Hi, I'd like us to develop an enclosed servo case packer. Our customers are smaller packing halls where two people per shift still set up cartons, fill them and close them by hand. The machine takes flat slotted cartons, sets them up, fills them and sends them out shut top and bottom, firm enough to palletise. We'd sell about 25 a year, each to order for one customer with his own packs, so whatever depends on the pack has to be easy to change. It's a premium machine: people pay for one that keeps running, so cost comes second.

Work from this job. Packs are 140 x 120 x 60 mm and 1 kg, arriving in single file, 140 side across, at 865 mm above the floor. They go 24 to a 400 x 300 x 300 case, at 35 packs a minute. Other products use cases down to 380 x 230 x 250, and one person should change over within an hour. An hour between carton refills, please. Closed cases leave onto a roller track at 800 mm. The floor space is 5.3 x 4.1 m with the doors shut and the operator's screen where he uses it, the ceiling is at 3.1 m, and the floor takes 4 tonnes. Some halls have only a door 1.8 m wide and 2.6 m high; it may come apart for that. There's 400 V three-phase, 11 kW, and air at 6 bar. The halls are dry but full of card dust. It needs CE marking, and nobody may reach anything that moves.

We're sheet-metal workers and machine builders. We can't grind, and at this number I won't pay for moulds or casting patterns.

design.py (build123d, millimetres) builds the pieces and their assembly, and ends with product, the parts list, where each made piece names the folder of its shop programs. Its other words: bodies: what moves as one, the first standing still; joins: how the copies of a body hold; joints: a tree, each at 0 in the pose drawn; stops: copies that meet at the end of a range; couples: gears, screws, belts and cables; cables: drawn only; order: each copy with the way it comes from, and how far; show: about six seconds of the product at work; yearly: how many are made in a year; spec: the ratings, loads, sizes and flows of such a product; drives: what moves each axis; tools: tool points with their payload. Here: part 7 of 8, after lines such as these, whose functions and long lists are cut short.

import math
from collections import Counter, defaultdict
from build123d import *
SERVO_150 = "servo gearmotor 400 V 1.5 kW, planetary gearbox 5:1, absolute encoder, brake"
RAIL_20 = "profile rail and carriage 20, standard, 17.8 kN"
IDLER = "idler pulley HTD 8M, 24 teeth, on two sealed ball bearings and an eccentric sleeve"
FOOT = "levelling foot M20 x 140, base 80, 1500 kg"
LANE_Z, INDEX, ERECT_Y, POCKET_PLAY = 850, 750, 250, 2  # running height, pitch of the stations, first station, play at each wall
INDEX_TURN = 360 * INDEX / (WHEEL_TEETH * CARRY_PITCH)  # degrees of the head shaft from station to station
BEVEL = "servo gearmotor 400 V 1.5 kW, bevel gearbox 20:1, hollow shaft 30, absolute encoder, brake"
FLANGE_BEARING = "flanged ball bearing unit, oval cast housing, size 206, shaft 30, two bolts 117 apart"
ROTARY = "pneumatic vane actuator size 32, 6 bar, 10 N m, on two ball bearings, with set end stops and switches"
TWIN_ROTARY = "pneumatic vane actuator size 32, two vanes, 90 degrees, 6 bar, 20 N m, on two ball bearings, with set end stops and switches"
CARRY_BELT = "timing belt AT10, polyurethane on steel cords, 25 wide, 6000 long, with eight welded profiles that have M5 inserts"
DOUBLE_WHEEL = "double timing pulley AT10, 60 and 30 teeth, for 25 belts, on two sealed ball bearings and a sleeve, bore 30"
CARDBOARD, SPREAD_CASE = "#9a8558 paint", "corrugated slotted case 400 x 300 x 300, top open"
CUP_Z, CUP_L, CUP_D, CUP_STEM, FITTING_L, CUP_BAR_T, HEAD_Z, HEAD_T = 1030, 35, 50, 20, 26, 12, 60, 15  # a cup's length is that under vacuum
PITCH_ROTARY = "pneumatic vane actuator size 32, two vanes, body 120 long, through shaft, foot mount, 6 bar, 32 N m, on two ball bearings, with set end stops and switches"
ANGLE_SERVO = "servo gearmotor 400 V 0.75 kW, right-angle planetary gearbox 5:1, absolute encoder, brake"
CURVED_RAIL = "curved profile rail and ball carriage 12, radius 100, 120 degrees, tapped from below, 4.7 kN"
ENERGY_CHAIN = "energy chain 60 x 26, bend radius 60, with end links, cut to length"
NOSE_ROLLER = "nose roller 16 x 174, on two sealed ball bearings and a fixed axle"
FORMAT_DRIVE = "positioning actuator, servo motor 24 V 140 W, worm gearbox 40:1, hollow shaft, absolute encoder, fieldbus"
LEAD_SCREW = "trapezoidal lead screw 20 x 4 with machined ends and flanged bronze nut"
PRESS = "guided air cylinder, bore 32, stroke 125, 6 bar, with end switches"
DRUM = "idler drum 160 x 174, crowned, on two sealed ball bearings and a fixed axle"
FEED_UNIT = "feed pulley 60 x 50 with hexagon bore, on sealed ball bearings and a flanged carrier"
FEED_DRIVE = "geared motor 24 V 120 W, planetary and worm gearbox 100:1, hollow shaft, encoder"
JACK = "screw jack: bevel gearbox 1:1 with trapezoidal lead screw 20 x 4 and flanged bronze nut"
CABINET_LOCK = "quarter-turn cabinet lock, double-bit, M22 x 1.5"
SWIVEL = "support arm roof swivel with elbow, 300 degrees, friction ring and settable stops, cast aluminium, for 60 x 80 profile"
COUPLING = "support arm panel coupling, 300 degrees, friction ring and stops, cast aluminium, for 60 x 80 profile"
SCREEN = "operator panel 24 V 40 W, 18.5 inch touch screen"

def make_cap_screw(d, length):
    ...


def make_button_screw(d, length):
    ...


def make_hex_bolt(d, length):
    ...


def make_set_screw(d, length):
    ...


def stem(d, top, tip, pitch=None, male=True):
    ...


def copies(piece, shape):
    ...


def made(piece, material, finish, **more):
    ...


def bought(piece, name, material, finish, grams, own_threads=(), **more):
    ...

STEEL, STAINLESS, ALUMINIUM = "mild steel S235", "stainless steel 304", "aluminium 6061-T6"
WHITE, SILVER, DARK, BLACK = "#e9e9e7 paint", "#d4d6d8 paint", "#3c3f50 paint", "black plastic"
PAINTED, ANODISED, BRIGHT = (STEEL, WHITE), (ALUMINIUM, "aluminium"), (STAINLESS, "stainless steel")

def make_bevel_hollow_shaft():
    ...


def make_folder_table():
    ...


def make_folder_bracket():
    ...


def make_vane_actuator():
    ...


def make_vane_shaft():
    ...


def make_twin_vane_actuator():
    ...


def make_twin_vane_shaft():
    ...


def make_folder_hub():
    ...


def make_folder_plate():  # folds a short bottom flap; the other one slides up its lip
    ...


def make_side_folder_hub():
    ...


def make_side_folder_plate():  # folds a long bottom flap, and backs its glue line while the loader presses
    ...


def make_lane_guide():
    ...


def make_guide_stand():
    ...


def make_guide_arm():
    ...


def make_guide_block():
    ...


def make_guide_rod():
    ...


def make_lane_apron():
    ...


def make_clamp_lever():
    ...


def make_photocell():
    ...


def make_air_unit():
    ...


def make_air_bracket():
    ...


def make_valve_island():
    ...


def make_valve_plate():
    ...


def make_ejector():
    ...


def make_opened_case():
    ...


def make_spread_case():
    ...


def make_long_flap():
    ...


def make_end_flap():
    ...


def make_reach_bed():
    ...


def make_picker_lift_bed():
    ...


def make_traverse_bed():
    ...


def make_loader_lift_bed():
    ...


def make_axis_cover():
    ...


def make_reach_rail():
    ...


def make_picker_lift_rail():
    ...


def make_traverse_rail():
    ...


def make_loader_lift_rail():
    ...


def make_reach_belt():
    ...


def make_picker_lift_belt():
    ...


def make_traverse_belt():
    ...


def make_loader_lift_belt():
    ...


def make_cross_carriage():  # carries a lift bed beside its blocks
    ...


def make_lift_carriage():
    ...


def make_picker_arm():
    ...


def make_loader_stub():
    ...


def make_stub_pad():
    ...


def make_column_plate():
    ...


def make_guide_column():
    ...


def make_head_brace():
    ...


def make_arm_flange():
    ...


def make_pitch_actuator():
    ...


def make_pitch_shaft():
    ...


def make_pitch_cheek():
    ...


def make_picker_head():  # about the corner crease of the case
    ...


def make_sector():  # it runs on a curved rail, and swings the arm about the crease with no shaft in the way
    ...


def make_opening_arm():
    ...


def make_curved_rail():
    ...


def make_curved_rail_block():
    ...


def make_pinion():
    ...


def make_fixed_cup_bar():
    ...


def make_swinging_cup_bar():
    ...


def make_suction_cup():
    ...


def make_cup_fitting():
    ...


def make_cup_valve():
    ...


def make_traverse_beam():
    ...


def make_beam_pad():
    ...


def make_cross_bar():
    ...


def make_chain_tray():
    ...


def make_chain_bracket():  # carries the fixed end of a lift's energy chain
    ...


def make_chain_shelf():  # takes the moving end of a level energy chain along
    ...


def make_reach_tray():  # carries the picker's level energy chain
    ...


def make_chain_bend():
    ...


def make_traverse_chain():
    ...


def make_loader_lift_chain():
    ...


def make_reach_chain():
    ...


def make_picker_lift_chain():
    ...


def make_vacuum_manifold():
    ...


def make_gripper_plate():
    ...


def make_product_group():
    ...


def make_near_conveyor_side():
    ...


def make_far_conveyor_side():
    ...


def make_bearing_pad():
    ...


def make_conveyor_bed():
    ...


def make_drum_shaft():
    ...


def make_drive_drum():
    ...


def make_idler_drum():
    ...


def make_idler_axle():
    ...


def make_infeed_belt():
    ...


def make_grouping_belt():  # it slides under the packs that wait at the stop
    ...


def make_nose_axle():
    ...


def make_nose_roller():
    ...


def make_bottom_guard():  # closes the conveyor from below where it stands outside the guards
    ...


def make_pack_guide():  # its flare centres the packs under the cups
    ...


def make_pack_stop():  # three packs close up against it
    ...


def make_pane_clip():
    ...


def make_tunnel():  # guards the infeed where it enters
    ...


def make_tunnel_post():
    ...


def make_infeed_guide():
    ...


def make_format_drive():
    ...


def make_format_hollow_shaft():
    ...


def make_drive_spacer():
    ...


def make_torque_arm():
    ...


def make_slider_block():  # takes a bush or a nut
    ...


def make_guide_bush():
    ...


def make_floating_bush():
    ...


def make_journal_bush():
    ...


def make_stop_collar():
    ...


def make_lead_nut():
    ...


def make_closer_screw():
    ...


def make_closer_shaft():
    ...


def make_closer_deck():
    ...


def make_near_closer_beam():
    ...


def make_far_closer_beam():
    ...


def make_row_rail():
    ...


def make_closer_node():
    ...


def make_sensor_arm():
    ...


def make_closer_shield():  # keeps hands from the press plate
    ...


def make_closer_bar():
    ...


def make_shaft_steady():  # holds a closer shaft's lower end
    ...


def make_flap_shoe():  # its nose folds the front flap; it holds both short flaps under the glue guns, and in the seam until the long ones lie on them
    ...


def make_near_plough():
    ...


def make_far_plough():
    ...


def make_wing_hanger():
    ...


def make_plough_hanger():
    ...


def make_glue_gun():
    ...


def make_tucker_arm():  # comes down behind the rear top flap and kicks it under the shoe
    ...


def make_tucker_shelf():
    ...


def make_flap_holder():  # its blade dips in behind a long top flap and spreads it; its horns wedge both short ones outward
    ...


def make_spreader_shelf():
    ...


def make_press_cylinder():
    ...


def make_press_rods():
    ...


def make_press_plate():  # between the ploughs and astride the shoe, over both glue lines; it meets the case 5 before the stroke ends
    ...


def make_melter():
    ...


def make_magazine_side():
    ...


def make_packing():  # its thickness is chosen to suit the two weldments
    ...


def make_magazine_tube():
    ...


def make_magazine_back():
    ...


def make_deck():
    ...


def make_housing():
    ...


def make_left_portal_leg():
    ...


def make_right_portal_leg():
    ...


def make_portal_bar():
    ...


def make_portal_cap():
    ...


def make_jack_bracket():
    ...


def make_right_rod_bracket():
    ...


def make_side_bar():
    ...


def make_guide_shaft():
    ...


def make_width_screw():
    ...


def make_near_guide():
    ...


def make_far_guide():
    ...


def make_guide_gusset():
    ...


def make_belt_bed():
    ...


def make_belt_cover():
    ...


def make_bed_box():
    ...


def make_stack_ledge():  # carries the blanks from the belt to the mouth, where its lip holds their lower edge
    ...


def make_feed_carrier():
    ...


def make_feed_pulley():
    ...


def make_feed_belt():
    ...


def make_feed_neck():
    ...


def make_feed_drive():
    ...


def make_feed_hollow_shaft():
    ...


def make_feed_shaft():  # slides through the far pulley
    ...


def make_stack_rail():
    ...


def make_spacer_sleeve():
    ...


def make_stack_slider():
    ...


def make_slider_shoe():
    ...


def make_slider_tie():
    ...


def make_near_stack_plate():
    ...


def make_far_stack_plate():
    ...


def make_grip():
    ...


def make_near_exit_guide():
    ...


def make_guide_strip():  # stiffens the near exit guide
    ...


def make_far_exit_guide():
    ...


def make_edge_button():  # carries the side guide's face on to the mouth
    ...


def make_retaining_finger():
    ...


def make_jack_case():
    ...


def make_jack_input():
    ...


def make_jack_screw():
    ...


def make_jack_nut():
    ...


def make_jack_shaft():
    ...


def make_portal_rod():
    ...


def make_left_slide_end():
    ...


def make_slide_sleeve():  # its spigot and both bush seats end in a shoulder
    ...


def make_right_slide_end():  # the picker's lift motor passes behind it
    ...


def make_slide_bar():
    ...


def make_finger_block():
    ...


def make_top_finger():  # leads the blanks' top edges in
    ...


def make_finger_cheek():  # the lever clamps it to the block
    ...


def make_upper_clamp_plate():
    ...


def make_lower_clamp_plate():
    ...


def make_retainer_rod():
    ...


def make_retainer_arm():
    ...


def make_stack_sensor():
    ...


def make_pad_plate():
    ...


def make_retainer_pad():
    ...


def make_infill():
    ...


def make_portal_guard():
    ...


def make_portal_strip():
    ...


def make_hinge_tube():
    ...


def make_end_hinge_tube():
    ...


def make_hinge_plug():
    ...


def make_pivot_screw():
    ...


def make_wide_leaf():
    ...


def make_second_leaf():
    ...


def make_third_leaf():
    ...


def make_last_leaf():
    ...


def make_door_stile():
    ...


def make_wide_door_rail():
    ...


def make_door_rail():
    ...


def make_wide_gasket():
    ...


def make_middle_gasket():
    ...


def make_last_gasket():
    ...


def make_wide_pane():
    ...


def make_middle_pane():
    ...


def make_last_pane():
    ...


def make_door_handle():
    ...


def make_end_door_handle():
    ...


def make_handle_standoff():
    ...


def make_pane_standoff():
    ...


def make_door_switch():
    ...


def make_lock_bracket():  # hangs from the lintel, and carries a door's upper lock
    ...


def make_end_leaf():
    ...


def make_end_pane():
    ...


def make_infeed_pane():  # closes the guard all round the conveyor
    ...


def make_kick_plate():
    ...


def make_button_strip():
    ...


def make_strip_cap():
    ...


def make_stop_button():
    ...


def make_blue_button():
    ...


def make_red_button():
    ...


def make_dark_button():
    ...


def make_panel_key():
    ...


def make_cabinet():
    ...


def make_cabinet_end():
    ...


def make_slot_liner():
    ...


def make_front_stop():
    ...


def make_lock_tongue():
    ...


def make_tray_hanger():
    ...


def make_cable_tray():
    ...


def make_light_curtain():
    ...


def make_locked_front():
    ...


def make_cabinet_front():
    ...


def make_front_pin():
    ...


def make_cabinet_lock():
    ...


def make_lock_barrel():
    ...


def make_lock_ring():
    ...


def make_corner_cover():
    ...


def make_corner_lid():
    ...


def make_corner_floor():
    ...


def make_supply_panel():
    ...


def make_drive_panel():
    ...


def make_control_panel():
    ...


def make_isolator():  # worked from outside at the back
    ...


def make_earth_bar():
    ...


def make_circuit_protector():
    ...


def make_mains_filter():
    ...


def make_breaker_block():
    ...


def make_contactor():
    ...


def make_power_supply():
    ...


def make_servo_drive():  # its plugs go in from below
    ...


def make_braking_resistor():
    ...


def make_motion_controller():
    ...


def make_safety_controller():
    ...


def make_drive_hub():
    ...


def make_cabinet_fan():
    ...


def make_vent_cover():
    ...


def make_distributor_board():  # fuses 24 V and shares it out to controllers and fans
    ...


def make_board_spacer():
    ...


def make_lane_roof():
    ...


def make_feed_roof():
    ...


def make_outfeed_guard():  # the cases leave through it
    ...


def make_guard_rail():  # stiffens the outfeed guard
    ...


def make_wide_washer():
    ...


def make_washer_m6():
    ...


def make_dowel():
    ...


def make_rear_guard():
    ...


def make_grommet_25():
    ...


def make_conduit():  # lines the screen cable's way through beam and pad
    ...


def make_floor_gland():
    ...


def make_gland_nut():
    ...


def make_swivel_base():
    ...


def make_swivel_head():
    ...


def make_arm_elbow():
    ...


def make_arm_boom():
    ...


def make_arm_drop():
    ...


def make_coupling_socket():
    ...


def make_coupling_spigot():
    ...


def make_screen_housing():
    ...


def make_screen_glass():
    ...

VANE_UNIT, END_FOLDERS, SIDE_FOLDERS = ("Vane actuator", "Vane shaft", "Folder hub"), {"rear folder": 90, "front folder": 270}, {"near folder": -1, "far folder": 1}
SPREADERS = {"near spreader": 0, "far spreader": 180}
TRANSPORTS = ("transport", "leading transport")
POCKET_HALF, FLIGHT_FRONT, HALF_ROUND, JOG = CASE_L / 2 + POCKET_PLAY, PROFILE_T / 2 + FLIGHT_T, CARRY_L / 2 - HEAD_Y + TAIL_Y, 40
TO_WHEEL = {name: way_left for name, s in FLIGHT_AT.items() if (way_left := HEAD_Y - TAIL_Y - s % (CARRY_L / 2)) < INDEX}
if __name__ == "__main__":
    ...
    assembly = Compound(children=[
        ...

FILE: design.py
        *copies("Bevel hollow shaft", make_bevel_hollow_shaft()),  # Bevel hollow shaft
        *copies("Folder table", make_folder_table()),  # Folder table
        *copies("Folder bracket", make_folder_bracket()),  # Folder bracket
        *copies("Vane actuator", make_vane_actuator()),  # Vane actuator
        *copies("Vane shaft", make_vane_shaft()),  # Vane shaft
        *copies("Twin vane actuator", make_twin_vane_actuator()),  # Twin vane actuator
        *copies("Twin vane shaft", make_twin_vane_shaft()),  # Twin vane shaft
        *copies("Folder hub", make_folder_hub()),  # Folder hub
        *copies("Folder plate", make_folder_plate()),  # Folder plate
        *copies("Side folder hub", make_side_folder_hub()),  # Side folder hub
        *copies("Side folder plate", make_side_folder_plate()),  # Side folder plate
        *copies("Lane guide", make_lane_guide()),  # Lane guide
        *copies("Guide stand", make_guide_stand()),  # Guide stand
        *copies("Guide arm", make_guide_arm()),  # Guide arm
        *copies("Guide block", make_guide_block()),  # Guide block
        *copies("Guide rod", make_guide_rod()),  # Guide rod
        *copies("Lane apron", make_lane_apron()),  # Lane apron
        *copies("Clamp lever", make_clamp_lever()),  # Clamp lever
        *copies("Photocell", make_photocell()),  # Photocell
        *copies("Air unit", make_air_unit()),  # Air unit
        *copies("Air bracket", make_air_bracket()),  # Air bracket
        *copies("Valve island", make_valve_island()),  # Valve island
        *copies("Valve plate", make_valve_plate()),  # Valve plate
        *copies("Ejector", make_ejector()),  # Ejector
        *copies("Opened case", make_opened_case()),  # Opened case
        *copies("Spread case", make_spread_case()),  # Spread case
        *copies("Long flap", make_long_flap()),  # Long flap
        *copies("End flap", make_end_flap()),  # End flap
        *copies("Reach bed", make_reach_bed()),  # Reach bed
        *copies("Picker lift bed", make_picker_lift_bed()),  # Picker lift bed
        *copies("Traverse bed", make_traverse_bed()),  # Traverse bed
        *copies("Loader lift bed", make_loader_lift_bed()),  # Loader lift bed
        *copies("Axis cover", make_axis_cover()),  # Axis cover
        *copies("Reach rail", make_reach_rail()),  # Reach rail
        *copies("Picker lift rail", make_picker_lift_rail()),  # Picker lift rail
        *copies("Traverse rail", make_traverse_rail()),  # Traverse rail
        *copies("Loader lift rail", make_loader_lift_rail()),  # Loader lift rail
        *copies("Reach belt", make_reach_belt()),  # Reach belt
        *copies("Picker lift belt", make_picker_lift_belt()),  # Picker lift belt
        *copies("Traverse belt", make_traverse_belt()),  # Traverse belt
        *copies("Loader lift belt", make_loader_lift_belt()),  # Loader lift belt
        *copies("Cross carriage", make_cross_carriage()),  # Cross carriage
        *copies("Lift carriage", make_lift_carriage()),  # Lift carriage
        *copies("Picker arm", make_picker_arm()),  # Picker arm
        *copies("Loader stub", make_loader_stub()),  # Loader stub
        *copies("Stub pad", make_stub_pad()),  # Stub pad
        *copies("Column plate", make_column_plate()),  # Column plate
        *copies("Guide column", make_guide_column()),  # Guide column
        *copies("Head brace", make_head_brace()),  # Head brace
        *copies("Arm flange", make_arm_flange()),  # Arm flange
        *copies("Pitch actuator", make_pitch_actuator()),  # Pitch actuator
        *copies("Pitch shaft", make_pitch_shaft()),  # Pitch shaft
        *copies("Pitch cheek", make_pitch_cheek()),  # Pitch cheek
        *copies("Picker head", make_picker_head()),  # Picker head
        *copies("Sector", make_sector()),  # Sector
        *copies("Opening arm", make_opening_arm()),  # Opening arm
        *copies("Curved rail", make_curved_rail()),  # Curved rail
        *copies("Curved rail block", make_curved_rail_block()),  # Curved rail block
        *copies("Pinion", make_pinion()),  # Pinion
        *copies("Fixed cup bar", make_fixed_cup_bar()),  # Fixed cup bar
        *copies("Swinging cup bar", make_swinging_cup_bar()),  # Swinging cup bar
        *copies("Suction cup", make_suction_cup()),  # Suction cup
        *copies("Cup fitting", make_cup_fitting()),  # Cup fitting
        *copies("Cup valve", make_cup_valve()),  # Cup valve
        *copies("Traverse beam", make_traverse_beam()),  # Traverse beam
        *copies("Beam pad", make_beam_pad()),  # Beam pad
        *copies("Cross bar", make_cross_bar()),  # Cross bar
        *copies("Chain tray", make_chain_tray()),  # Chain tray
        *copies("Chain bracket", make_chain_bracket()),  # Chain bracket
        *copies("Chain shelf", make_chain_shelf()),  # Chain shelf
        *copies("Reach tray", make_reach_tray()),  # Reach tray
        *copies("Chain bend", make_chain_bend()),  # Chain bend
        *copies("Traverse chain", make_traverse_chain()),  # Traverse chain
        *copies("Loader lift chain", make_loader_lift_chain()),  # Loader lift chain
        *copies("Reach chain", make_reach_chain()),  # Reach chain
        *copies("Picker lift chain", make_picker_lift_chain()),  # Picker lift chain
        *copies("Vacuum manifold", make_vacuum_manifold()),  # Vacuum manifold
        *copies("Gripper plate", make_gripper_plate()),  # Gripper plate
        *copies("Product group", make_product_group()),  # Product group
        *copies("Near conveyor side", make_near_conveyor_side()),  # Near conveyor side
        *copies("Far conveyor side", make_far_conveyor_side()),  # Far conveyor side
        *copies("Bearing pad", make_bearing_pad()),  # Bearing pad
        *copies("Conveyor bed", make_conveyor_bed()),  # Conveyor bed
        *copies("Drum shaft", make_drum_shaft()),  # Drum shaft
        *copies("Drive drum", make_drive_drum()),  # Drive drum
        *copies("Idler drum", make_idler_drum()),  # Idler drum
        *copies("Idler axle", make_idler_axle()),  # Idler axle
        *copies("Infeed belt", make_infeed_belt()),  # Infeed belt
        *copies("Grouping belt", make_grouping_belt()),  # Grouping belt
        *copies("Nose axle", make_nose_axle()),  # Nose axle
        *copies("Nose roller", make_nose_roller()),  # Nose roller
        *copies("Bottom guard", make_bottom_guard()),  # Bottom guard
        *copies("Pack guide", make_pack_guide()),  # Pack guide
        *copies("Pack stop", make_pack_stop()),  # Pack stop
        *copies("Pane clip", make_pane_clip()),  # Pane clip
        *copies("Tunnel", make_tunnel()),  # Tunnel
        *copies("Tunnel post", make_tunnel_post()),  # Tunnel post
        *copies("Infeed guide", make_infeed_guide()),  # Infeed guide
        *copies("Format drive", make_format_drive()),  # Format drive
        *copies("Format hollow shaft", make_format_hollow_shaft()),  # Format hollow shaft
        *copies("Drive spacer", make_drive_spacer()),  # Drive spacer
        *copies("Torque arm", make_torque_arm()),  # Torque arm
        *copies("Slider block", make_slider_block()),  # Slider block
        *copies("Guide bush", make_guide_bush()),  # Guide bush
        *copies("Floating bush", make_floating_bush()),  # Floating bush
        *copies("Journal bush", make_journal_bush()),  # Journal bush
        *copies("Stop collar", make_stop_collar()),  # Stop collar
        *copies("Lead nut", make_lead_nut()),  # Lead nut
        *copies("Closer screw", make_closer_screw()),  # Closer screw
        *copies("Closer shaft", make_closer_shaft()),  # Closer shaft
        *copies("Closer deck", make_closer_deck()),  # Closer deck
        *copies("Near closer beam", make_near_closer_beam()),  # Near closer beam
        *copies("Far closer beam", make_far_closer_beam()),  # Far closer beam
        *copies("Row rail", make_row_rail()),  # Row rail
        *copies("Closer node", make_closer_node()),  # Closer node
        *copies("Sensor arm", make_sensor_arm()),  # Sensor arm
        *copies("Closer shield", make_closer_shield()),  # Closer shield
        *copies("Closer bar", make_closer_bar()),  # Closer bar
        *copies("Shaft steady", make_shaft_steady()),  # Shaft steady
        *copies("Flap shoe", make_flap_shoe()),  # Flap shoe
        *copies("Near plough", make_near_plough()),  # Near plough
        *copies("Far plough", make_far_plough()),  # Far plough
        *copies("Wing hanger", make_wing_hanger()),  # Wing hanger
        *copies("Plough hanger", make_plough_hanger()),  # Plough hanger
        *copies("Glue gun", make_glue_gun()),  # Glue gun
        *copies("Tucker arm", make_tucker_arm()),  # Tucker arm
        *copies("Tucker shelf", make_tucker_shelf()),  # Tucker shelf
        *copies("Flap holder", make_flap_holder()),  # Flap holder
        *copies("Spreader shelf", make_spreader_shelf()),  # Spreader shelf
        *copies("Press cylinder", make_press_cylinder()),  # Press cylinder
        *copies("Press rods", make_press_rods()),  # Press rods
        *copies("Press plate", make_press_plate()),  # Press plate
        *copies("Melter", make_melter()),  # Melter
        *copies("Magazine side", make_magazine_side()),  # Magazine side
        *copies("Packing", make_packing()),  # Packing
        *copies("Magazine tube", make_magazine_tube()),  # Magazine tube
        *copies("Magazine back", make_magazine_back()),  # Magazine back
        *copies("Deck", make_deck()),  # Deck
        *copies("Housing", make_housing()),  # Housing
        *copies("Left portal leg", make_left_portal_leg()),  # Left portal leg
        *copies("Right portal leg", make_right_portal_leg()),  # Right portal leg
        *copies("Portal bar", make_portal_bar()),  # Portal bar
        *copies("Portal cap", make_portal_cap()),  # Portal cap
        *copies("Jack bracket", make_jack_bracket()),  # Jack bracket
        *copies("Right rod bracket", make_right_rod_bracket()),  # Right rod bracket
        *copies("Side bar", make_side_bar()),  # Side bar
        *copies("Guide shaft", make_guide_shaft()),  # Guide shaft
        *copies("Width screw", make_width_screw()),  # Width screw
        *copies("Near guide", make_near_guide()),  # Near guide
        *copies("Far guide", make_far_guide()),  # Far guide
        *copies("Guide gusset", make_guide_gusset()),  # Guide gusset
        *copies("Belt bed", make_belt_bed()),  # Belt bed
        *copies("Belt cover", make_belt_cover()),  # Belt cover
        *copies("Bed box", make_bed_box()),  # Bed box
        *copies("Stack ledge", make_stack_ledge()),  # Stack ledge
        *copies("Feed carrier", make_feed_carrier()),  # Feed carrier
        *copies("Feed pulley", make_feed_pulley()),  # Feed pulley
        *copies("Feed belt", make_feed_belt()),  # Feed belt
        *copies("Feed neck", make_feed_neck()),  # Feed neck
        *copies("Feed drive", make_feed_drive()),  # Feed drive
        *copies("Feed hollow shaft", make_feed_hollow_shaft()),  # Feed hollow shaft
        *copies("Feed shaft", make_feed_shaft()),  # Feed shaft
        *copies("Stack rail", make_stack_rail()),  # Stack rail
        *copies("Spacer sleeve", make_spacer_sleeve()),  # Spacer sleeve
        *copies("Stack slider", make_stack_slider()),  # Stack slider
        *copies("Slider shoe", make_slider_shoe()),  # Slider shoe
        *copies("Slider tie", make_slider_tie()),  # Slider tie
        *copies("Near stack plate", make_near_stack_plate()),  # Near stack plate
        *copies("Far stack plate", make_far_stack_plate()),  # Far stack plate
        *copies("Grip", make_grip()),  # Grip
        *copies("Near exit guide", make_near_exit_guide()),  # Near exit guide
        *copies("Guide strip", make_guide_strip()),  # Guide strip
        *copies("Far exit guide", make_far_exit_guide()),  # Far exit guide
        *copies("Edge button", make_edge_button()),  # Edge button
        *copies("Retaining finger", make_retaining_finger()),  # Retaining finger
        *copies("Jack case", make_jack_case()),  # Jack case
        *copies("Jack input", make_jack_input()),  # Jack input
        *copies("Jack screw", make_jack_screw()),  # Jack screw
        *copies("Jack nut", make_jack_nut()),  # Jack nut
        *copies("Jack shaft", make_jack_shaft()),  # Jack shaft
        *copies("Portal rod", make_portal_rod()),  # Portal rod
        *copies("Left slide end", make_left_slide_end()),  # Left slide end
        *copies("Slide sleeve", make_slide_sleeve()),  # Slide sleeve
        *copies("Right slide end", make_right_slide_end()),  # Right slide end
        *copies("Slide bar", make_slide_bar()),  # Slide bar
        *copies("Finger block", make_finger_block()),  # Finger block
        *copies("Top finger", make_top_finger()),  # Top finger
        *copies("Finger cheek", make_finger_cheek()),  # Finger cheek
        *copies("Upper clamp plate", make_upper_clamp_plate()),  # Upper clamp plate
        *copies("Lower clamp plate", make_lower_clamp_plate()),  # Lower clamp plate
        *copies("Retainer rod", make_retainer_rod()),  # Retainer rod
        *copies("Retainer arm", make_retainer_arm()),  # Retainer arm
        *copies("Stack sensor", make_stack_sensor()),  # Stack sensor
        *copies("Pad plate", make_pad_plate()),  # Pad plate
        *copies("Retainer pad", make_retainer_pad()),  # Retainer pad
        *copies("Infill", make_infill()),  # Infill
        *copies("Portal guard", make_portal_guard()),  # Portal guard
        *copies("Portal strip", make_portal_strip()),  # Portal strip
        *copies("Hinge tube", make_hinge_tube()),  # Hinge tube
        *copies("End hinge tube", make_end_hinge_tube()),  # End hinge tube
        *copies("Hinge plug", make_hinge_plug()),  # Hinge plug
        *copies("Pivot screw", make_pivot_screw()),  # Pivot screw
        *copies("Wide leaf", make_wide_leaf()),  # Wide leaf
        *copies("Second leaf", make_second_leaf()),  # Second leaf
        *copies("Third leaf", make_third_leaf()),  # Third leaf
        *copies("Last leaf", make_last_leaf()),  # Last leaf
        *copies("Door stile", make_door_stile()),  # Door stile
        *copies("Wide door rail", make_wide_door_rail()),  # Wide door rail
        *copies("Door rail", make_door_rail()),  # Door rail
        *copies("Wide gasket", make_wide_gasket()),  # Wide gasket
        *copies("Middle gasket", make_middle_gasket()),  # Middle gasket
        *copies("Last gasket", make_last_gasket()),  # Last gasket
        *copies("Wide pane", make_wide_pane()),  # Wide pane
        *copies("Middle pane", make_middle_pane()),  # Middle pane
        *copies("Last pane", make_last_pane()),  # Last pane
        *copies("Door handle", make_door_handle()),  # Door handle
        *copies("End door handle", make_end_door_handle()),  # End door handle
        *copies("Handle standoff", make_handle_standoff()),  # Handle standoff
        *copies("Pane standoff", make_pane_standoff()),  # Pane standoff
        *copies("Door switch", make_door_switch()),  # Door switch
        *copies("Lock bracket", make_lock_bracket()),  # Lock bracket
        *copies("End leaf", make_end_leaf()),  # End leaf
        *copies("End pane", make_end_pane()),  # End pane
        *copies("Infeed pane", make_infeed_pane()),  # Infeed pane
        *copies("Kick plate", make_kick_plate()),  # Kick plate
        *copies("Button strip", make_button_strip()),  # Button strip
        *copies("Strip cap", make_strip_cap()),  # Strip cap
        *copies("Stop button", make_stop_button()),  # Stop button
        *copies("Blue button", make_blue_button()),  # Blue button
        *copies("Red button", make_red_button()),  # Red button
        *copies("Dark button", make_dark_button()),  # Dark button
        *copies("Panel key", make_panel_key()),  # Panel key
        *copies("Cabinet", make_cabinet()),  # Cabinet
        *copies("Cabinet end", make_cabinet_end()),  # Cabinet end
        *copies("Slot liner", make_slot_liner()),  # Slot liner
        *copies("Front stop", make_front_stop()),  # Front stop
        *copies("Lock tongue", make_lock_tongue()),  # Lock tongue
        *copies("Tray hanger", make_tray_hanger()),  # Tray hanger
        *copies("Cable tray", make_cable_tray()),  # Cable tray
        *copies("Light curtain", make_light_curtain()),  # Light curtain
        *copies("Locked front", make_locked_front()),  # Locked front
        *copies("Cabinet front", make_cabinet_front()),  # Cabinet front
        *copies("Front pin", make_front_pin()),  # Front pin
        *copies("Cabinet lock", make_cabinet_lock()),  # Cabinet lock
        *copies("Lock barrel", make_lock_barrel()),  # Lock barrel
        *copies("Lock ring", make_lock_ring()),  # Lock ring
        *copies("Corner cover", make_corner_cover()),  # Corner cover
        *copies("Corner lid", make_corner_lid()),  # Corner lid
        *copies("Corner floor", make_corner_floor()),  # Corner floor
        *copies("Supply panel", make_supply_panel()),  # Supply panel
        *copies("Drive panel", make_drive_panel()),  # Drive panel
        *copies("Control panel", make_control_panel()),  # Control panel
        *copies("Isolator", make_isolator()),  # Isolator
        *copies("Earth bar", make_earth_bar()),  # Earth bar
        *copies("Circuit protector", make_circuit_protector()),  # Circuit protector
        *copies("Mains filter", make_mains_filter()),  # Mains filter
        *copies("Breaker block", make_breaker_block()),  # Breaker block
        *copies("Contactor", make_contactor()),  # Contactor
        *copies("Power supply", make_power_supply()),  # Power supply
        *copies("Servo drive", make_servo_drive()),  # Servo drive
        *copies("Braking resistor", make_braking_resistor()),  # Braking resistor
        *copies("Motion controller", make_motion_controller()),  # Motion controller
        *copies("Safety controller", make_safety_controller()),  # Safety controller
        *copies("Drive hub", make_drive_hub()),  # Drive hub
        *copies("Cabinet fan", make_cabinet_fan()),  # Cabinet fan
        *copies("Vent cover", make_vent_cover()),  # Vent cover
        *copies("Distributor board", make_distributor_board()),  # Distributor board
        *copies("Board spacer", make_board_spacer()),  # Board spacer
        *copies("Lane roof", make_lane_roof()),  # Lane roof
        *copies("Feed roof", make_feed_roof()),  # Feed roof
        *copies("Outfeed guard", make_outfeed_guard()),  # Outfeed guard
        *copies("Guard rail", make_guard_rail()),  # Guard rail
        *copies("Wide washer", make_wide_washer()),  # Wide washer
        *copies("Washer M6", make_washer_m6()),  # Washer M6
        *copies("Dowel", make_dowel()),  # Dowel
        *copies("Rear guard", make_rear_guard()),  # Rear guard
        *copies("Grommet 25", make_grommet_25()),  # Grommet 25
        *copies("Conduit", make_conduit()),  # Conduit
        *copies("Floor gland", make_floor_gland()),  # Floor gland
        *copies("Gland nut", make_gland_nut()),  # Gland nut
        *copies("Swivel base", make_swivel_base()),  # Swivel base
        *copies("Swivel head", make_swivel_head()),  # Swivel head
        *copies("Arm elbow", make_arm_elbow()),  # Arm elbow
        *copies("Arm boom", make_arm_boom()),  # Arm boom
        *copies("Arm drop", make_arm_drop()),  # Arm drop
        *copies("Coupling socket", make_coupling_socket()),  # Coupling socket
        *copies("Coupling spigot", make_coupling_spigot()),  # Coupling spigot
        *copies("Screen housing", make_screen_housing()),  # Screen housing
        *copies("Screen glass", make_screen_glass()),  # Screen glass
        *copies("Button screw M4x8", make_button_screw(4, 8)),  # Button screw M4x8
        *copies("Button screw M5x10", make_button_screw(5, 10)),  # Button screw M5x10
        *copies("Button screw M5x16", make_button_screw(5, 16)),  # Button screw M5x16
        *copies("Button screw M6x12", make_button_screw(6, 12)),  # Button screw M6x12
        *copies("Button screw M6x16", make_button_screw(6, 16)),  # Button screw M6x16
        *copies("Button screw M6x30", make_button_screw(6, 30)),  # Button screw M6x30
        *copies("Button screw M8x12", make_button_screw(8, 12)),  # Button screw M8x12
        *copies("Cap screw M10x30", make_cap_screw(10, 30)),  # Cap screw M10x30
        *copies("Cap screw M12x30", make_cap_screw(12, 30)),  # Cap screw M12x30
        *copies("Cap screw M3x20", make_cap_screw(3, 20)),  # Cap screw M3x20
        *copies("Cap screw M4x20", make_cap_screw(4, 20)),  # Cap screw M4x20
        *copies("Cap screw M5x20", make_cap_screw(5, 20)),  # Cap screw M5x20
        *copies("Cap screw M5x30", make_cap_screw(5, 30)),  # Cap screw M5x30
        *copies("Cap screw M5x50", make_cap_screw(5, 50)),  # Cap screw M5x50
        *copies("Cap screw M6x110", make_cap_screw(6, 110)),  # Cap screw M6x110
        *copies("Cap screw M6x25", make_cap_screw(6, 25)),  # Cap screw M6x25
        *copies("Cap screw M6x40", make_cap_screw(6, 40)),  # Cap screw M6x40
        *copies("Cap screw M6x65", make_cap_screw(6, 65)),  # Cap screw M6x65
        *copies("Cap screw M8x25", make_cap_screw(8, 25)),  # Cap screw M8x25
        *copies("Cap screw M8x40", make_cap_screw(8, 40)),  # Cap screw M8x40
        *copies("Cap screw M8x80", make_cap_screw(8, 80)),  # Cap screw M8x80
        *copies("Hex bolt M14x30", make_hex_bolt(14, 30)),  # Hex bolt M14x30
        *copies("Hex bolt M14x50", make_hex_bolt(14, 50)),  # Hex bolt M14x50
        *copies("Hex bolt M5x16", make_hex_bolt(5, 16)),  # Hex bolt M5x16
        *copies("Hex bolt M6x12", make_hex_bolt(6, 12)),  # Hex bolt M6x12
        *copies("Hex bolt M8x50", make_hex_bolt(8, 50)),  # Hex bolt M8x50
        *copies("Set screw M6x30", make_set_screw(6, 30)),  # Set screw M6x30
        *copies("Set screw M6x8", make_set_screw(6, 8)),  # Set screw M6x8
        *copies("Set screw M8x8", make_set_screw(8, 8)),  # Set screw M8x8
    ])


def index_to(travel, seconds, moves):
    """The transport, with the four flights that go round a wheel."""
    rounding = {}
    for name, way_left in TO_WHEEL.items():
        rounding[name + ".slide"] = min(travel, way_left) - max(0, travel - way_left - HALF_ROUND)
        rounding[name + ".turn"] = round(180 * min(1, max(0, travel - way_left) / HALF_ROUND), 1)
    rounding["closed case"] = travel + min(max(travel - TO_WHEEL["flight 7"], 0), 100)  # the last flight throws it ahead as it turns
    return {"move": {**dict.fromkeys(TRANSPORTS, round(INDEX_TURN * travel / INDEX, 1)), **rounding, **moves}, "seconds": seconds, "steady": True}


def long_flaps(case, angle):
    return {f"{case} near flap": angle, f"{case} far flap": angle}


def side_fold(angle, flap):
    return {**dict.fromkeys(SIDE_FOLDERS, angle), **long_flaps("bottom", flap)}


def spread_to(angle, long, short):
    return {**dict.fromkeys(SPREADERS, angle), **long_flaps("opened", long), "opened front flap": short, "opened rear flap": short}


product = {
    "name": "Enclosed servo case packer",
    "yearly": 25,
    "pieces": {
        "Servo": bought("Servo", SERVO_150, "aluminium", "#1c1c20 paint", 7400),
        "Servo shaft": bought("Servo shaft", SERVO_150, "steel", "steel", 300),
        "Angle servo": bought("Angle servo", ANGLE_SERVO, "aluminium", "#1c1c20 paint", 5900),
        "Angle servo shaft": bought("Angle servo shaft", ANGLE_SERVO, "steel", "steel", 300),
        "Rail block": bought("Rail block", RAIL_20, "bearing steel", "ground steel", 300),
        "Buffer": bought("Buffer", "rubber buffer 25 x 20 with a steel bush for an M6 screw", "rubber", "black rubber", 15),
        "Drive pulley": bought("Drive pulley", "timing pulley HTD 8M, 24 teeth, 20 belt, bore 19 with keyway", "steel", "zinc steel", 380),
        "Idler pulley": bought("Idler pulley", IDLER, "steel", "zinc steel", 300),
        "Idler sleeve": bought("Idler sleeve", IDLER, "steel", "steel", 90),
        "Belt clamp": made("Belt clamp", *ANODISED),
        "Post": made("Post", *PAINTED),
        "Rear post": made("Rear post", *PAINTED),
        "Foot plate": made("Foot plate", *PAINTED),
        "Post cap": made("Post cap", *PAINTED),
        "Door sill": made("Door sill", *PAINTED),
        "Cabinet beam": made("Cabinet beam", *PAINTED),
        "Joint beam": made("Joint beam", *PAINTED),
        "Long end beam": made("Long end beam", *PAINTED),
        "Short end beam": made("Short end beam", *PAINTED),
        "Long cross sill": made("Long cross sill", *PAINTED),
        "Short cross sill": made("Short cross sill", *PAINTED),
        "Roof beam": made("Roof beam", *PAINTED),
        "Lane floor": made("Lane floor", STEEL, "#77797b paint"),
        "Feed floor": made("Feed floor", STEEL, "#77797b paint"),
        "Mullion": made("Mullion", *PAINTED),
        "Side rail": made("Side rail", *PAINTED),
        "Rail plate": made("Rail plate", *PAINTED),
        "Door rest": made("Door rest", *PAINTED),
        "Melter pad": made("Melter pad", STEEL, SILVER),
        "Lintel": made("Lintel", *PAINTED),
        "Lane leg": made("Lane leg", STEEL, SILVER),
        "Leg shoe": made("Leg shoe", STEEL, SILVER),
        "Closer post": made("Closer post", STEEL, SILVER),
        "Closer bridge": made("Closer bridge", STEEL, SILVER),
        "Loader column": made("Loader column", *PAINTED),
        "Picker stub": made("Picker stub", *PAINTED),
        "Picker pad": made("Picker pad", *PAINTED),
        "Tie rod": made("Tie rod", *PAINTED),
        "Arm pad": made("Arm pad", *PAINTED),
        "Long lug": made("Long lug", *PAINTED),
        "Short lug": made("Short lug", *PAINTED),
        "Hinge bush": bought("Hinge bush", "flanged plain bush 12 x 14 x 9, flange 20, plastic", "acetal (POM)", "#55585c plastic", 1),
        "Magazine pad": made("Magazine pad", *PAINTED),
        "Earth stud": bought("Earth stud", "weld stud M6 x 16 with serrated washer, nut and ring terminal, masked in coating", "mild steel", "zinc steel", 9),
        "Nut M12": {"bought": "ISO7040 M12"},
        "Foot base": bought("Foot base", FOOT, "PA6", BLACK, 120),
        "Foot stem": bought("Foot stem", FOOT, "stainless steel", "stainless steel", 480, stem(20, 50, 190)),
        "Lock nut": {"bought": "ISO4032 M20", "finish": "stainless steel"},
        "Lane beam": made("Lane beam", ALUMINIUM, SILVER),
        "Nut plate": made("Nut plate", STEEL, "zinc steel"),
        "Tension block": made("Tension block", STEEL, "zinc steel"),
        "Nut M6": {"bought": "ISO4032 M6"},
        "Outfeed plate": made("Outfeed plate", *BRIGHT),
        "Wheel rail": bought("Wheel rail", "wheel rail 30 x 36, 420 long, twelve steel wheels 28 on ball bearings", "steel", "zinc steel", 620),
        "Lane rib": made("Lane rib", *ANODISED),
        "Slotted rib": made("Slotted rib", *ANODISED),
        "Strip post": made("Strip post", *ANODISED),
        "Rail bearer": made("Rail bearer", *ANODISED),
        "Folder tie": made("Folder tie", *ANODISED),
        "Flap rail": made("Flap rail", *ANODISED),
        "Saddle": made("Saddle", *BRIGHT),
        "Bottom shoe": made("Bottom shoe", *BRIGHT),
        "Wear strip": made("Wear strip", "acetal (POM)", "white plastic"),
        "Skid": made("Skid", "acetal (POM)", "white plastic"),
        "Skid bar": made("Skid bar", *BRIGHT),
        "Glue plate": made("Glue plate", *ANODISED),
        "Bottom glue head": bought("Bottom glue head", "hot-melt head 230 V 350 W with thermostat, two heated stems with 24 V valves and upward nozzles", "aluminium", "aluminium", 1400),
        "Gun insulator": made("Gun insulator", "phenolic laminate", "#7a4a26 plastic"),
        "Head shaft": made("Head shaft", "steel C45", "steel"),
        "Key": bought("Key", "parallel key DIN 6885 A 8 x 7 x 32", "steel", "steel", 13),
        "Transport wheel": bought("Transport wheel", "timing pulley AT10, 60 teeth, flanged, for a 25 belt, bore 30 with keyway", "aluminium", "aluminium", 1650),
        "Link pulley": bought("Link pulley", "timing pulley AT10, 30 teeth, flanged, for a 25 belt, bore 30 with keyway", "aluminium", "aluminium", 480),
        "Link belt": bought("Link belt", "timing belt AT10, polyurethane on steel cords, 25 wide, 1600 long", "rubber", "black rubber", 240, flexible=True),
        "Double wheel": bought("Double wheel", DOUBLE_WHEEL, "aluminium", "aluminium", 2400),
        "Double wheel sleeve": bought("Double wheel sleeve", DOUBLE_WHEEL, "steel", "steel", 520),
        "Transport belt": bought("Transport belt", CARRY_BELT, "rubber", "black rubber", 1700, flexible=True),
        "Belt profile": bought("Belt profile", CARRY_BELT, "TPU", BLACK, 18),
        "Flight": made("Flight", "acetal (POM)", "white plastic"),
        "Bearing housing": bought("Bearing housing", FLANGE_BEARING, "cast iron", SILVER, 650),
        "Bearing ring": bought("Bearing ring", FLANGE_BEARING, "bearing steel", "steel", 310),
        "Bevel gear": bought("Bevel gear", BEVEL, "aluminium", "aluminium", 4200),
        "Bevel motor": bought("Bevel motor", BEVEL, "aluminium", "#1c1c20 paint", 6200),
        "Bevel hollow shaft": bought("Bevel hollow shaft", BEVEL, "steel", "steel", 600),
        "Folder table": made("Folder table", *ANODISED),
        "Folder bracket": made("Folder bracket", *BRIGHT),
        "Vane actuator": bought("Vane actuator", ROTARY, "aluminium", "aluminium", 620),
        "Vane shaft": bought("Vane shaft", ROTARY, "steel", "steel", 90),
        "Twin vane actuator": bought("Twin vane actuator", TWIN_ROTARY, "aluminium", "aluminium", 680),
        "Twin vane shaft": bought("Twin vane shaft", TWIN_ROTARY, "steel", "steel", 90),
        "Folder hub": made("Folder hub", *BRIGHT),
        "Folder plate": made("Folder plate", *BRIGHT),
        "Side folder hub": made("Side folder hub", *BRIGHT),
        "Side folder plate": made("Side folder plate", *BRIGHT),
        "Lane guide": made("Lane guide", *ANODISED),
        "Guide stand": made("Guide stand", *ANODISED),
        "Guide arm": made("Guide arm", *PAINTED),
        "Guide block": made("Guide block", *ANODISED),
        "Guide rod": made("Guide rod", *BRIGHT),
        "Lane apron": made("Lane apron", *PAINTED),
        "Clamp lever": bought("Clamp lever", "clamping lever M8 x 20", "zinc", BLACK, 70, stem(8, 0, -20)),
        "Photocell": bought("Photocell", "diffuse photocell 24 V, M8 plug", "ABS", BLACK, 40),
        "Air unit": bought("Air unit", "air service unit G1/2: shut-off valve, filter, regulator 6 bar, two-channel safety dump valve with soft start, pressure switch", "aluminium", SILVER, 3400),
        "Air bracket": made("Air bracket", STEEL, SILVER),
        "Valve island": bought("Valve island", "valve island 24 V, nine 5/2 valves, fieldbus node", "aluminium", SILVER, 2300),
        "Valve plate": made("Valve plate", STEEL, SILVER),
        "Ejector": bought("Ejector", "vacuum ejector 6 bar with valve and vacuum switch, 24 V", "aluminium", "aluminium", 260),
        "Opened case": bought("Opened case", SPREAD_CASE, "card", CARDBOARD, 260, prop=True),
        "Spread case": bought("Spread case", SPREAD_CASE, "card", CARDBOARD, 320, prop=True),
        "Long flap": bought("Long flap", SPREAD_CASE, "card", CARDBOARD, 30, prop=True),
        "End flap": bought("End flap", SPREAD_CASE, "card", CARDBOARD, 22, prop=True),
        "Reach bed": made("Reach bed", *ANODISED),
        "Picker lift bed": made("Picker lift bed", *ANODISED),
        "Traverse bed": made("Traverse bed", *ANODISED),
        "Loader lift bed": made("Loader lift bed", *ANODISED),
        "Axis cover": made("Axis cover", *PAINTED),
        "Reach rail": bought("Reach rail", RAIL_20, "bearing steel", "ground steel", 1920),
        "Picker lift rail": bought("Picker lift rail", RAIL_20, "bearing steel", "ground steel", 1260),

        "Traverse rail": bought("Traverse rail", RAIL_20, "bearing steel", "ground steel", 3990),
        "Loader lift rail": bought("Loader lift rail", RAIL_20, "bearing steel", "ground steel", 1700),
        "Reach belt": bought("Reach belt", "timing belt HTD 8M, polyurethane, 20 wide, 1872 long", "rubber", "#dcdcd8 rubber", 210, flexible=True),
        "Picker lift belt": bought("Picker lift belt", "timing belt HTD 8M, polyurethane, 20 wide, 1272 long", "rubber", "#dcdcd8 rubber", 140, flexible=True),
        "Traverse belt": bought("Traverse belt", "timing belt HTD 8M, polyurethane, 20 wide, 3736 long", "rubber", "#dcdcd8 rubber", 415, flexible=True),
        "Loader lift belt": bought("Loader lift belt", "timing belt HTD 8M, polyurethane, 20 wide, 1672 long", "rubber", "#dcdcd8 rubber", 190, flexible=True),
        "Cross carriage": made("Cross carriage", *ANODISED),
        "Lift carriage": made("Lift carriage", *ANODISED),
        "Picker arm": made("Picker arm", *ANODISED),
        "Loader stub": made("Loader stub", *ANODISED),
        "Stub pad": made("Stub pad", *ANODISED),
        "Column plate": made("Column plate", *ANODISED),
        "Guide column": made("Guide column", *ANODISED),
        "Head brace": made("Head brace", *ANODISED),
        "Arm flange": made("Arm flange", *ANODISED),
        "Pitch actuator": bought("Pitch actuator", PITCH_ROTARY, "aluminium", "aluminium", 1400),
        "Pitch shaft": bought("Pitch shaft", PITCH_ROTARY, "steel", "steel", 300),
        "Pitch cheek": made("Pitch cheek", *ANODISED),
        "Picker head": made("Picker head", *ANODISED),
        "Sector": made("Sector", STEEL, "zinc steel"),
        "Opening arm": made("Opening arm", *ANODISED),
        "Curved rail": bought("Curved rail", CURVED_RAIL, "bearing steel", "ground steel", 180),
        "Curved rail block": bought("Curved rail block", CURVED_RAIL, "bearing steel", "ground steel", 80),
        "Pinion": bought("Pinion", "spur gear module 2, 24 teeth, bore 19 with keyway", "steel", "blackened steel", 260),
        "Fixed cup bar": made("Fixed cup bar", *ANODISED),
        "Swinging cup bar": made("Swinging cup bar", *ANODISED),
        "Suction cup": bought("Suction cup", "bellows suction cup 50 mm, 1.5 folds, NBR, M10 x 20 male, 65 N", "rubber", "black rubber", 32, stem(10, 0, -CUP_STEM)),
        "Cup fitting": bought("Cup fitting", "push-in fitting for 6 hose, M10 female, with a flow valve that shuts off an open cup", "brass", "chrome", 14, stem(10, 12, 0, male=False)),
        "Cup valve": bought("Cup valve", "in-line vacuum filter with a flow valve that shuts off an open cup, M10 female, for 6 hose", "aluminium", "aluminium", 140, stem(10, 12, 0, male=False)),
        "Traverse beam": made("Traverse beam", *PAINTED),
        "Beam pad": made("Beam pad", *PAINTED),
        "Cross bar": made("Cross bar", *PAINTED),
        "Chain tray": made("Chain tray", *ANODISED),
        "Chain bracket": made("Chain bracket", *BRIGHT),
        "Chain shelf": made("Chain shelf", *BRIGHT),
        "Reach tray": made("Reach tray", "aluminium 5052-H32", "aluminium"),
        "Chain bend": bought("Chain bend", ENERGY_CHAIN, "PA6-GF30", BLACK, 190),
        "Traverse chain": bought("Traverse chain", ENERGY_CHAIN, "PA6-GF30", BLACK, 720),
        "Loader lift chain": bought("Loader lift chain", ENERGY_CHAIN, "PA6-GF30", BLACK, 290),
        "Reach chain": bought("Reach chain", ENERGY_CHAIN, "PA6-GF30", BLACK, 320),
        "Picker lift chain": bought("Picker lift chain", ENERGY_CHAIN, "PA6-GF30", BLACK, 210),
        "Vacuum manifold": bought("Vacuum manifold", "vacuum manifold, one inlet for 8 and six outlets for 6 hose", "aluminium", "aluminium", 90),
        "Gripper plate": made("Gripper plate", *ANODISED),
        "Product group": bought("Product group", "three product packs 140 x 120 x 60", "card", "#e8e4d8 paint", 3000, prop=True),
        "Near conveyor side": made("Near conveyor side", STEEL, SILVER),
        "Far conveyor side": made("Far conveyor side", STEEL, SILVER),
        "Bearing pad": made("Bearing pad", STEEL, SILVER),
        "Conveyor bed": made("Conveyor bed", *ANODISED),
        "Drum shaft": made("Drum shaft", "steel C45", "steel"),
        "Drive drum": bought("Drive drum", "drive drum 160, rubber lagged, bore 30 with keyway", "aluminium", "aluminium", 2600),
        "Idler drum": bought("Idler drum", DRUM, "aluminium", "aluminium", 2300),
        "Idler axle": bought("Idler axle", DRUM, "steel", "steel", 900),
        "Infeed belt": bought("Infeed belt", "conveyor belt, polyurethane, 170 x 1.5, for nose rollers, endless", "rubber", "#7d868a rubber", 750, flexible=True),
        "Grouping belt": bought("Grouping belt", "conveyor belt, smooth polyurethane, 170 x 1.5, for nose rollers, endless", "rubber", "black rubber", 450, flexible=True),
        "Nose axle": bought("Nose axle", NOSE_ROLLER, "steel", "steel", 110),
        "Nose roller": bought("Nose roller", NOSE_ROLLER, "stainless steel", "stainless steel", 150),
        "Bottom guard": made("Bottom guard", *PAINTED),
        "Pack guide": made("Pack guide", "acetal (POM)", "white plastic"),
        "Pack stop": made("Pack stop", *ANODISED),
        "Pane clip": made("Pane clip", *BRIGHT),
        "Tunnel": made("Tunnel", STEEL, SILVER),
        "Tunnel post": made("Tunnel post", STEEL, SILVER),
        "Infeed guide": made("Infeed guide", STEEL, SILVER),
        "Format drive": bought("Format drive", FORMAT_DRIVE, "aluminium", DARK, 2300),
        "Format hollow shaft": bought("Format hollow shaft", FORMAT_DRIVE, "steel", "steel", 150),
        "Drive spacer": made("Drive spacer", *ANODISED),
        "Torque arm": made("Torque arm", *PAINTED),
        "Slider block": made("Slider block", *ANODISED),
        "Guide bush": bought("Guide bush", "polymer plain bush 25 x 30 x 60", "acetal (POM)", "#d8c88a plastic", 18),
        "Floating bush": bought("Floating bush", "polymer plain bush 26 x 30 x 20", "acetal (POM)", "#d8c88a plastic", 5),
        "Journal bush": bought("Journal bush", "flanged bronze bush 15 x 20 x 15", "bronze", "bronze", 25),
        "Stop collar": bought("Stop collar", "shaft collar 25 x 40 x 16, tapped M8", "steel", "zinc steel", 90),
        "Lead nut": bought("Lead nut", LEAD_SCREW, "bronze", "bronze", 360),
        "Closer screw": bought("Closer screw", LEAD_SCREW, "steel", "steel", 1500),
        "Closer shaft": made("Closer shaft", *BRIGHT),
        "Closer deck": made("Closer deck", *ANODISED),
        "Near closer beam": made("Near closer beam", *ANODISED),
        "Far closer beam": made("Far closer beam", *ANODISED),
        "Row rail": made("Row rail", *ANODISED),
        "Closer node": bought("Closer node", "fieldbus node 24 V 2 A for the end switches of spreaders, tucker and press", "PA6", BLACK, 240),
        "Sensor arm": made("Sensor arm", *ANODISED),
        "Closer shield": made("Closer shield", *BRIGHT),
        "Closer bar": made("Closer bar", *ANODISED),
        "Shaft steady": made("Shaft steady", STEEL, SILVER),
        "Flap shoe": made("Flap shoe", *BRIGHT),
        "Near plough": made("Near plough", *BRIGHT),
        "Far plough": made("Far plough", *BRIGHT),
        "Wing hanger": made("Wing hanger", *ANODISED),
        "Plough hanger": made("Plough hanger", *ANODISED),
        "Glue gun": bought("Glue gun", "hot-melt gun 230 V 180 W with thermostat and 24 V solenoid valve", "aluminium", "aluminium", 900),
        "Tucker arm": made("Tucker arm", *BRIGHT),
        "Tucker shelf": made("Tucker shelf", *ANODISED),
        "Flap holder": made("Flap holder", *BRIGHT),
        "Spreader shelf": made("Spreader shelf", *ANODISED),
        "Press cylinder": bought("Press cylinder", PRESS, "aluminium", "aluminium", 1900),
        "Press rods": bought("Press rods", PRESS, "steel", "steel", 700),
        "Press plate": made("Press plate", *BRIGHT),
        "Melter": bought("Melter", "hot-melt unit 400 V 3.6 kW, 7 litre tank, with gear pump, pump enable input, four hose outlets, thermostat and thermal cut-out", "steel", SILVER, 48000),
        "Magazine side": made("Magazine side", *PAINTED),
        "Packing": made("Packing", STEEL, "zinc steel"),
        "Magazine tube": made("Magazine tube", *PAINTED),
        "Magazine back": made("Magazine back", *PAINTED),
        "Deck": made("Deck", *PAINTED),
        "Housing": made("Housing", *PAINTED),
        "Left portal leg": made("Left portal leg", *PAINTED),
        "Right portal leg": made("Right portal leg", *PAINTED),
        "Portal bar": made("Portal bar", *PAINTED),
        "Portal cap": made("Portal cap", *PAINTED),
        "Jack bracket": made("Jack bracket", *PAINTED),
        "Right rod bracket": made("Right rod bracket", *PAINTED),
        "Side bar": made("Side bar", *PAINTED),
        "Guide shaft": made("Guide shaft", *BRIGHT),
        "Width screw": bought("Width screw", LEAD_SCREW, "steel", "steel", 2300),
        "Near guide": made("Near guide", *PAINTED),
        "Far guide": made("Far guide", *PAINTED),
        "Guide gusset": made("Guide gusset", *PAINTED),
        "Belt bed": made("Belt bed", *ANODISED),
        "Belt cover": made("Belt cover", *PAINTED),
        "Bed box": made("Bed box", *PAINTED),
        "Stack ledge": made("Stack ledge", *BRIGHT),
        "Feed carrier": bought("Feed carrier", FEED_UNIT, "steel", "steel", 260),
        "Feed pulley": bought("Feed pulley", FEED_UNIT, "aluminium", "aluminium", 280),
        "Feed belt": bought("Feed belt", "flat belt, polyester fabric with grip cover, 45 wide, 1890 long", "rubber", "#e6e6e2 rubber", 300, flexible=True),
        "Feed neck": made("Feed neck", *ANODISED),
        "Feed drive": bought("Feed drive", FEED_DRIVE, "aluminium", DARK, 3900),
        "Feed hollow shaft": bought("Feed hollow shaft", FEED_DRIVE, "steel", "steel", 150),
        "Feed shaft": made("Feed shaft", *BRIGHT),
        "Stack rail": made("Stack rail", *ANODISED),
        "Spacer sleeve": bought("Spacer sleeve", "spacer sleeve 6.4 x 10 x 10", "steel", "zinc steel", 3),
        "Stack slider": made("Stack slider", *ANODISED),
        "Slider shoe": made("Slider shoe", "acetal (POM)", "white plastic"),
        "Slider tie": made("Slider tie", *ANODISED),
        "Near stack plate": made("Near stack plate", *BRIGHT),
        "Far stack plate": made("Far stack plate", *BRIGHT),
        "Grip": bought("Grip", "bridge handle 160, M6 inserts", "PA6", BLACK, 110),
        "Near exit guide": made("Near exit guide", *PAINTED),
        "Guide strip": made("Guide strip", *PAINTED),
        "Far exit guide": made("Far exit guide", *PAINTED),
        "Edge button": bought("Edge button", "glide button 28 x 6 with M5 stud", "acetal (POM)", "white plastic", 6, stem(5, 0, -4)),
        "Retaining finger": made("Retaining finger", "stainless spring steel 301", "stainless steel"),
        "Jack case": bought("Jack case", JACK, "aluminium", "aluminium", 700),
        "Jack input": bought("Jack input", JACK, "steel", "steel", 38),
        "Jack screw": bought("Jack screw", JACK, "steel", "steel", 2900),
        "Jack nut": bought("Jack nut", JACK, "bronze", "bronze", 360),
        "Jack shaft": made("Jack shaft", *BRIGHT),
        "Portal rod": made("Portal rod", *BRIGHT),
        "Left slide end": made("Left slide end", *ANODISED),
        "Slide sleeve": made("Slide sleeve", ALUMINIUM, "aluminium"),
        "Right slide end": made("Right slide end", *ANODISED),
        "Slide bar": made("Slide bar", *PAINTED),
        "Finger block": made("Finger block", *ANODISED),
        "Top finger": made("Top finger", *BRIGHT),
        "Finger cheek": made("Finger cheek", *BRIGHT),
        "Upper clamp plate": made("Upper clamp plate", *ANODISED),
        "Lower clamp plate": made("Lower clamp plate", *ANODISED),
        "Retainer rod": made("Retainer rod", *ANODISED),
        "Retainer arm": made("Retainer arm", *ANODISED),
        "Stack sensor": bought("Stack sensor", "distance sensor 24 V 1 W on a swivel foot, for the top of the stack", "zinc", "chrome", 420),
        "Pad plate": made("Pad plate", *ANODISED),
        "Retainer pad": bought("Retainer pad", "rubber pad 42 x 25 with M8 stud", "rubber", "#b4b6b8 rubber", 45, stem(8, 0, -10)),
        "Infill": made("Infill", *PAINTED),
        "Portal guard": made("Portal guard", "PC", "clear"),
        "Portal strip": made("Portal strip", *PAINTED),
        "Hinge tube": made("Hinge tube", *PAINTED),
        "End hinge tube": made("End hinge tube", *PAINTED),
        "Hinge plug": made("Hinge plug", *PAINTED),
        "Pivot screw": bought("Pivot screw", "shoulder screw 12 x 12, M10, stainless", "stainless steel", "stainless steel", 35, stem(10, 0, -14)),
        "Wide leaf": made("Wide leaf", *PAINTED),
        "Second leaf": made("Second leaf", *PAINTED),
        "Third leaf": made("Third leaf", *PAINTED),
        "Last leaf": made("Last leaf", *PAINTED),
        "Door stile": made("Door stile", *PAINTED),
        "Wide door rail": made("Wide door rail", *PAINTED),
        "Door rail": made("Door rail", *PAINTED),
        "Wide gasket": bought("Wide gasket", "glazing gasket, EPDM sponge 10 x 28 squeezed to 20, frame 775 x 1496", "rubber", "black rubber", 700),
        "Middle gasket": bought("Middle gasket", "glazing gasket, EPDM sponge 10 x 28 squeezed to 20, frame 545 x 1496", "rubber", "black rubber", 620),
        "Last gasket": bought("Last gasket", "glazing gasket, EPDM sponge 10 x 28 squeezed to 20, frame 450 x 1496", "rubber", "black rubber", 590),
        "Wide pane": made("Wide pane", "PC", "clear"),
        "Middle pane": made("Middle pane", "PC", "clear"),
        "Last pane": made("Last pane", "PC", "clear"),
        "Door handle": made("Door handle", "aluminium 6063-T6", WHITE),
        "End door handle": made("End door handle", ALUMINIUM, "#e4e5e6 paint"),
        "Handle standoff": made("Handle standoff", *ANODISED),
        "Pane standoff": made("Pane standoff", *ANODISED),
        "Door switch": bought("Door switch", "guard-locking safety switch 24 V, inductive, two channels, with locking magnet 500 N", "PBT-GF30", BLACK, 220),
        "Lock bracket": made("Lock bracket", *PAINTED),
        "End leaf": made("End leaf", *PAINTED),
        "End pane": made("End pane", "PC", "clear"),
        "Infeed pane": made("Infeed pane", "PC", "clear"),
        "Kick plate": made("Kick plate", *PAINTED),
        "Button strip": bought("Button strip", "control station, six 22 mm holes, with contact blocks", "aluminium", WHITE, 700),
        "Strip cap": bought("Strip cap", "control station, six 22 mm holes, with contact blocks", "PA6", BLACK, 20),
        "Stop button": bought("Stop button", "mushroom stop button 22 mm, red, two break contacts", "PA6", "#c0181e plastic", 45),
        "Blue button": bought("Blue button", "lit push button 22 mm, blue, 24 V", "PA6", "#18a0d8 plastic", 25),
        "Red button": bought("Red button", "lit push button 22 mm, red, 24 V", "PA6", "#c0181e plastic", 25),
        "Dark button": bought("Dark button", "push button 22 mm, black, 24 V", "PA6", "#2c3345 plastic", 25),
        "Panel key": bought("Panel key", "flush push button 22 mm, stainless, 24 V", "stainless steel", "stainless steel", 25),
        "Cabinet": made("Cabinet", *PAINTED),
        "Cabinet end": made("Cabinet end", *PAINTED),
        "Slot liner": bought("Slot liner", "cable entry seal for a 295 x 34 slot in 2 mm sheet, two EPDM lips, IP54", "rubber", "black rubber", 45),
        "Front stop": made("Front stop", *PAINTED),
        "Lock tongue": bought("Lock tongue", "flat tongue 56 for a quarter-turn lock, square hole 9", "steel", "zinc steel", 30),
        "Tray hanger": made("Tray hanger", *PAINTED),
        "Cable tray": bought("Cable tray", "cable tray 100 x 10, galvanised", "steel", "zinc steel", 3900),
        "Light curtain": bought("Light curtain", "safety light curtain 24 V, 30 mm resolution, 400 high, with muting, sender or receiver", "aluminium", "#e0c020 paint", 450),
        "Locked front": made("Locked front", STEEL, SILVER),
        "Cabinet front": made("Cabinet front", STEEL, SILVER),
        "Front pin": made("Front pin", *BRIGHT),
        "Cabinet lock": bought("Cabinet lock", CABINET_LOCK, "zinc", BLACK, 35, stem(22, 0, -18, 1.5)),
        "Lock barrel": bought("Lock barrel", CABINET_LOCK, "zinc", "chrome", 35),
        "Lock ring": bought("Lock ring", "lock nut M22 x 1.5, 27 across flats", "zinc", "zinc steel", 9, stem(22, 5, 0, 1.5, False)),
        "Corner cover": made("Corner cover", *PAINTED),
        "Corner lid": made("Corner lid", *PAINTED),
        "Corner floor": made("Corner floor", *PAINTED),
        "Supply panel": made("Supply panel", "aluminium 5052-H32", "aluminium"),
        "Drive panel": made("Drive panel", "aluminium 5052-H32", "aluminium"),
        "Control panel": made("Control panel", "aluminium 5052-H32", "aluminium"),
        "Isolator": bought("Isolator", "enclosed main isolator 400 V 40 A, lockable, side handle", "PA6", "#8b8e92 plastic", 450),
        "Earth bar": bought("Earth bar", "earth bar, brass, twelve terminals to 10 mm2", "brass", "brass", 300),
        "Circuit protector": bought("Circuit protector", "electronic circuit protector 24 V, eight channels to 10 A", "PC", "#8b8e92 plastic", 400),
        "Mains filter": bought("Mains filter", "mains filter, three-phase 400 V 36 A", "steel", "zinc steel", 2400),
        "Breaker block": bought("Breaker block", "circuit breakers 400 V, 25 A main and six branches, on a 35 mm rail", "PA6", "#d8d8d4 plastic", 1700),
        "Contactor": bought("Contactor", "safety contactor 25 A at 400 V or 24 V DC, coil 24 V", "PA6", "#55585c plastic", 560),
        "Power supply": bought("Power supply", "switching supply, 400 V in, 24 V 40 A out", "aluminium", "aluminium", 2600),
        "Servo drive": bought("Servo drive", "servo drive 400 V, 6 A rated, 18 A peak, 24 V logic supply, brake output, safe stop 1, safe torque off and safely limited speed", "aluminium", "#3a3d42 plastic", 2200),
        "Braking resistor": bought("Braking resistor", "braking resistor 47 ohm 400 W with thermal switch", "aluminium", "aluminium", 1400),
        "Motion controller": bought("Motion controller", "motion controller 24 V with fieldbus master and 32 inputs and outputs", "PC", "#d8d8d4 plastic", 1300),
        "Safety controller": bought("Safety controller", "safety controller 24 V, two channels, performance level e", "PC", "#e0c020 plastic", 420),
        "Drive hub": bought("Drive hub", "power and fieldbus hub for five 24 V drives, fused 10 A each", "PC", "#8b8e92 plastic", 350),
        "Cabinet fan": bought("Cabinet fan", "filter fan 24 V 5 W, 120 x 25", "PBT-GF30", BLACK, 190),
        "Vent cover": bought("Vent cover", "roof cover for a 120 fan, with filter mat, IP54", "ABS", "#e9e9e7 plastic", 70),
        "Distributor board": made("Distributor board", "FR4", "green"),
        "Board spacer": bought("Board spacer", "spacer sleeve 3.4 x 6 x 13, polyamide", "PA6", "white plastic", 1),
        "Lane roof": made("Lane roof", "PC", "clear"),
        "Feed roof": made("Feed roof", "PC", "clear"),
        "Outfeed guard": made("Outfeed guard", "PC", "clear"),
        "Guard rail": made("Guard rail", *ANODISED),
        "Wide washer": bought("Wide washer", "large washer ISO 7093, 5.3 x 15 x 1.2", "stainless steel", "stainless steel", 1.5),
        "Washer M6": {"bought": "ISO7089 M6"},
        "Dowel": {"bought": "ISO2338 8x28"},
        "Rear guard": made("Rear guard", "PC", "clear"),
        "Grommet 25": bought("Grommet 25", "push-in grommet for a 25 hole, bore 16", "rubber", "black rubber", 3),
        "Conduit": bought("Conduit", "rigid conduit 25, PVC, cut to length", "PVC", "#a4a6a8 plastic", 25),
        "Floor gland": bought("Floor gland", "cable gland M25 x 1.5 with cord grip, for a 16 cable or hose", "brass", "chrome", 60, stem(25, 0, -10, 1.5)),
        "Gland nut": bought("Gland nut", "lock nut M25 x 1.5, 30 across flats", "brass", "chrome", 10, stem(25, 5, 0, 1.5, False)),
        "Swivel base": bought("Swivel base", SWIVEL, "aluminium", WHITE, 1300),
        "Swivel head": bought("Swivel head", SWIVEL, "aluminium", WHITE, 1500),
        "Arm elbow": bought("Arm elbow", "support arm elbow, cast aluminium, for 60 x 80 profile", "aluminium", WHITE, 1100),
        "Arm boom": made("Arm boom", "aluminium 6063-T6", WHITE),
        "Arm drop": made("Arm drop", "aluminium 6063-T6", WHITE),
        "Coupling socket": bought("Coupling socket", COUPLING, "aluminium", WHITE, 520),
        "Coupling spigot": bought("Coupling spigot", COUPLING, "aluminium", WHITE, 280),
        "Screen housing": bought("Screen housing", SCREEN, "aluminium", "#17181c paint", 7500),
        "Screen glass": bought("Screen glass", SCREEN, "glass", "#eeeef0 paint", 400),
        "Button screw M4x8": {"bought": "ISO7380 M4x8"},
        "Button screw M5x10": {"bought": "ISO7380 M5x10"},
        "Button screw M5x16": {"bought": "ISO7380 M5x16"},
        "Button screw M6x12": {"bought": "ISO7380 M6x12"},
        "Button screw M6x16": {"bought": "ISO7380 M6x16"},
        "Button screw M6x30": {"bought": "ISO7380 M6x30"},
        "Button screw M8x12": {"bought": "ISO7380 M8x12"},
        "Cap screw M10x30": {"bought": "ISO4762 M10x30"},
        "Cap screw M12x30": {"bought": "ISO4762 M12x30"},
        "Cap screw M3x20": {"bought": "ISO4762 M3x20"},
        "Cap screw M4x20": {"bought": "ISO4762 M4x20"},
        "Cap screw M5x20": {"bought": "ISO4762 M5x20"},
        "Cap screw M5x30": {"bought": "ISO4762 M5x30"},
        "Cap screw M5x50": {"bought": "ISO4762 M5x50"},
        "Cap screw M6x110": {"bought": "ISO4762 M6x110"},
        "Cap screw M6x25": {"bought": "ISO4762 M6x25"},
        "Cap screw M6x40": {"bought": "ISO4762 M6x40"},
        "Cap screw M6x65": {"bought": "ISO4762 M6x65"},
        "Cap screw M8x25": {"bought": "ISO4762 M8x25"},
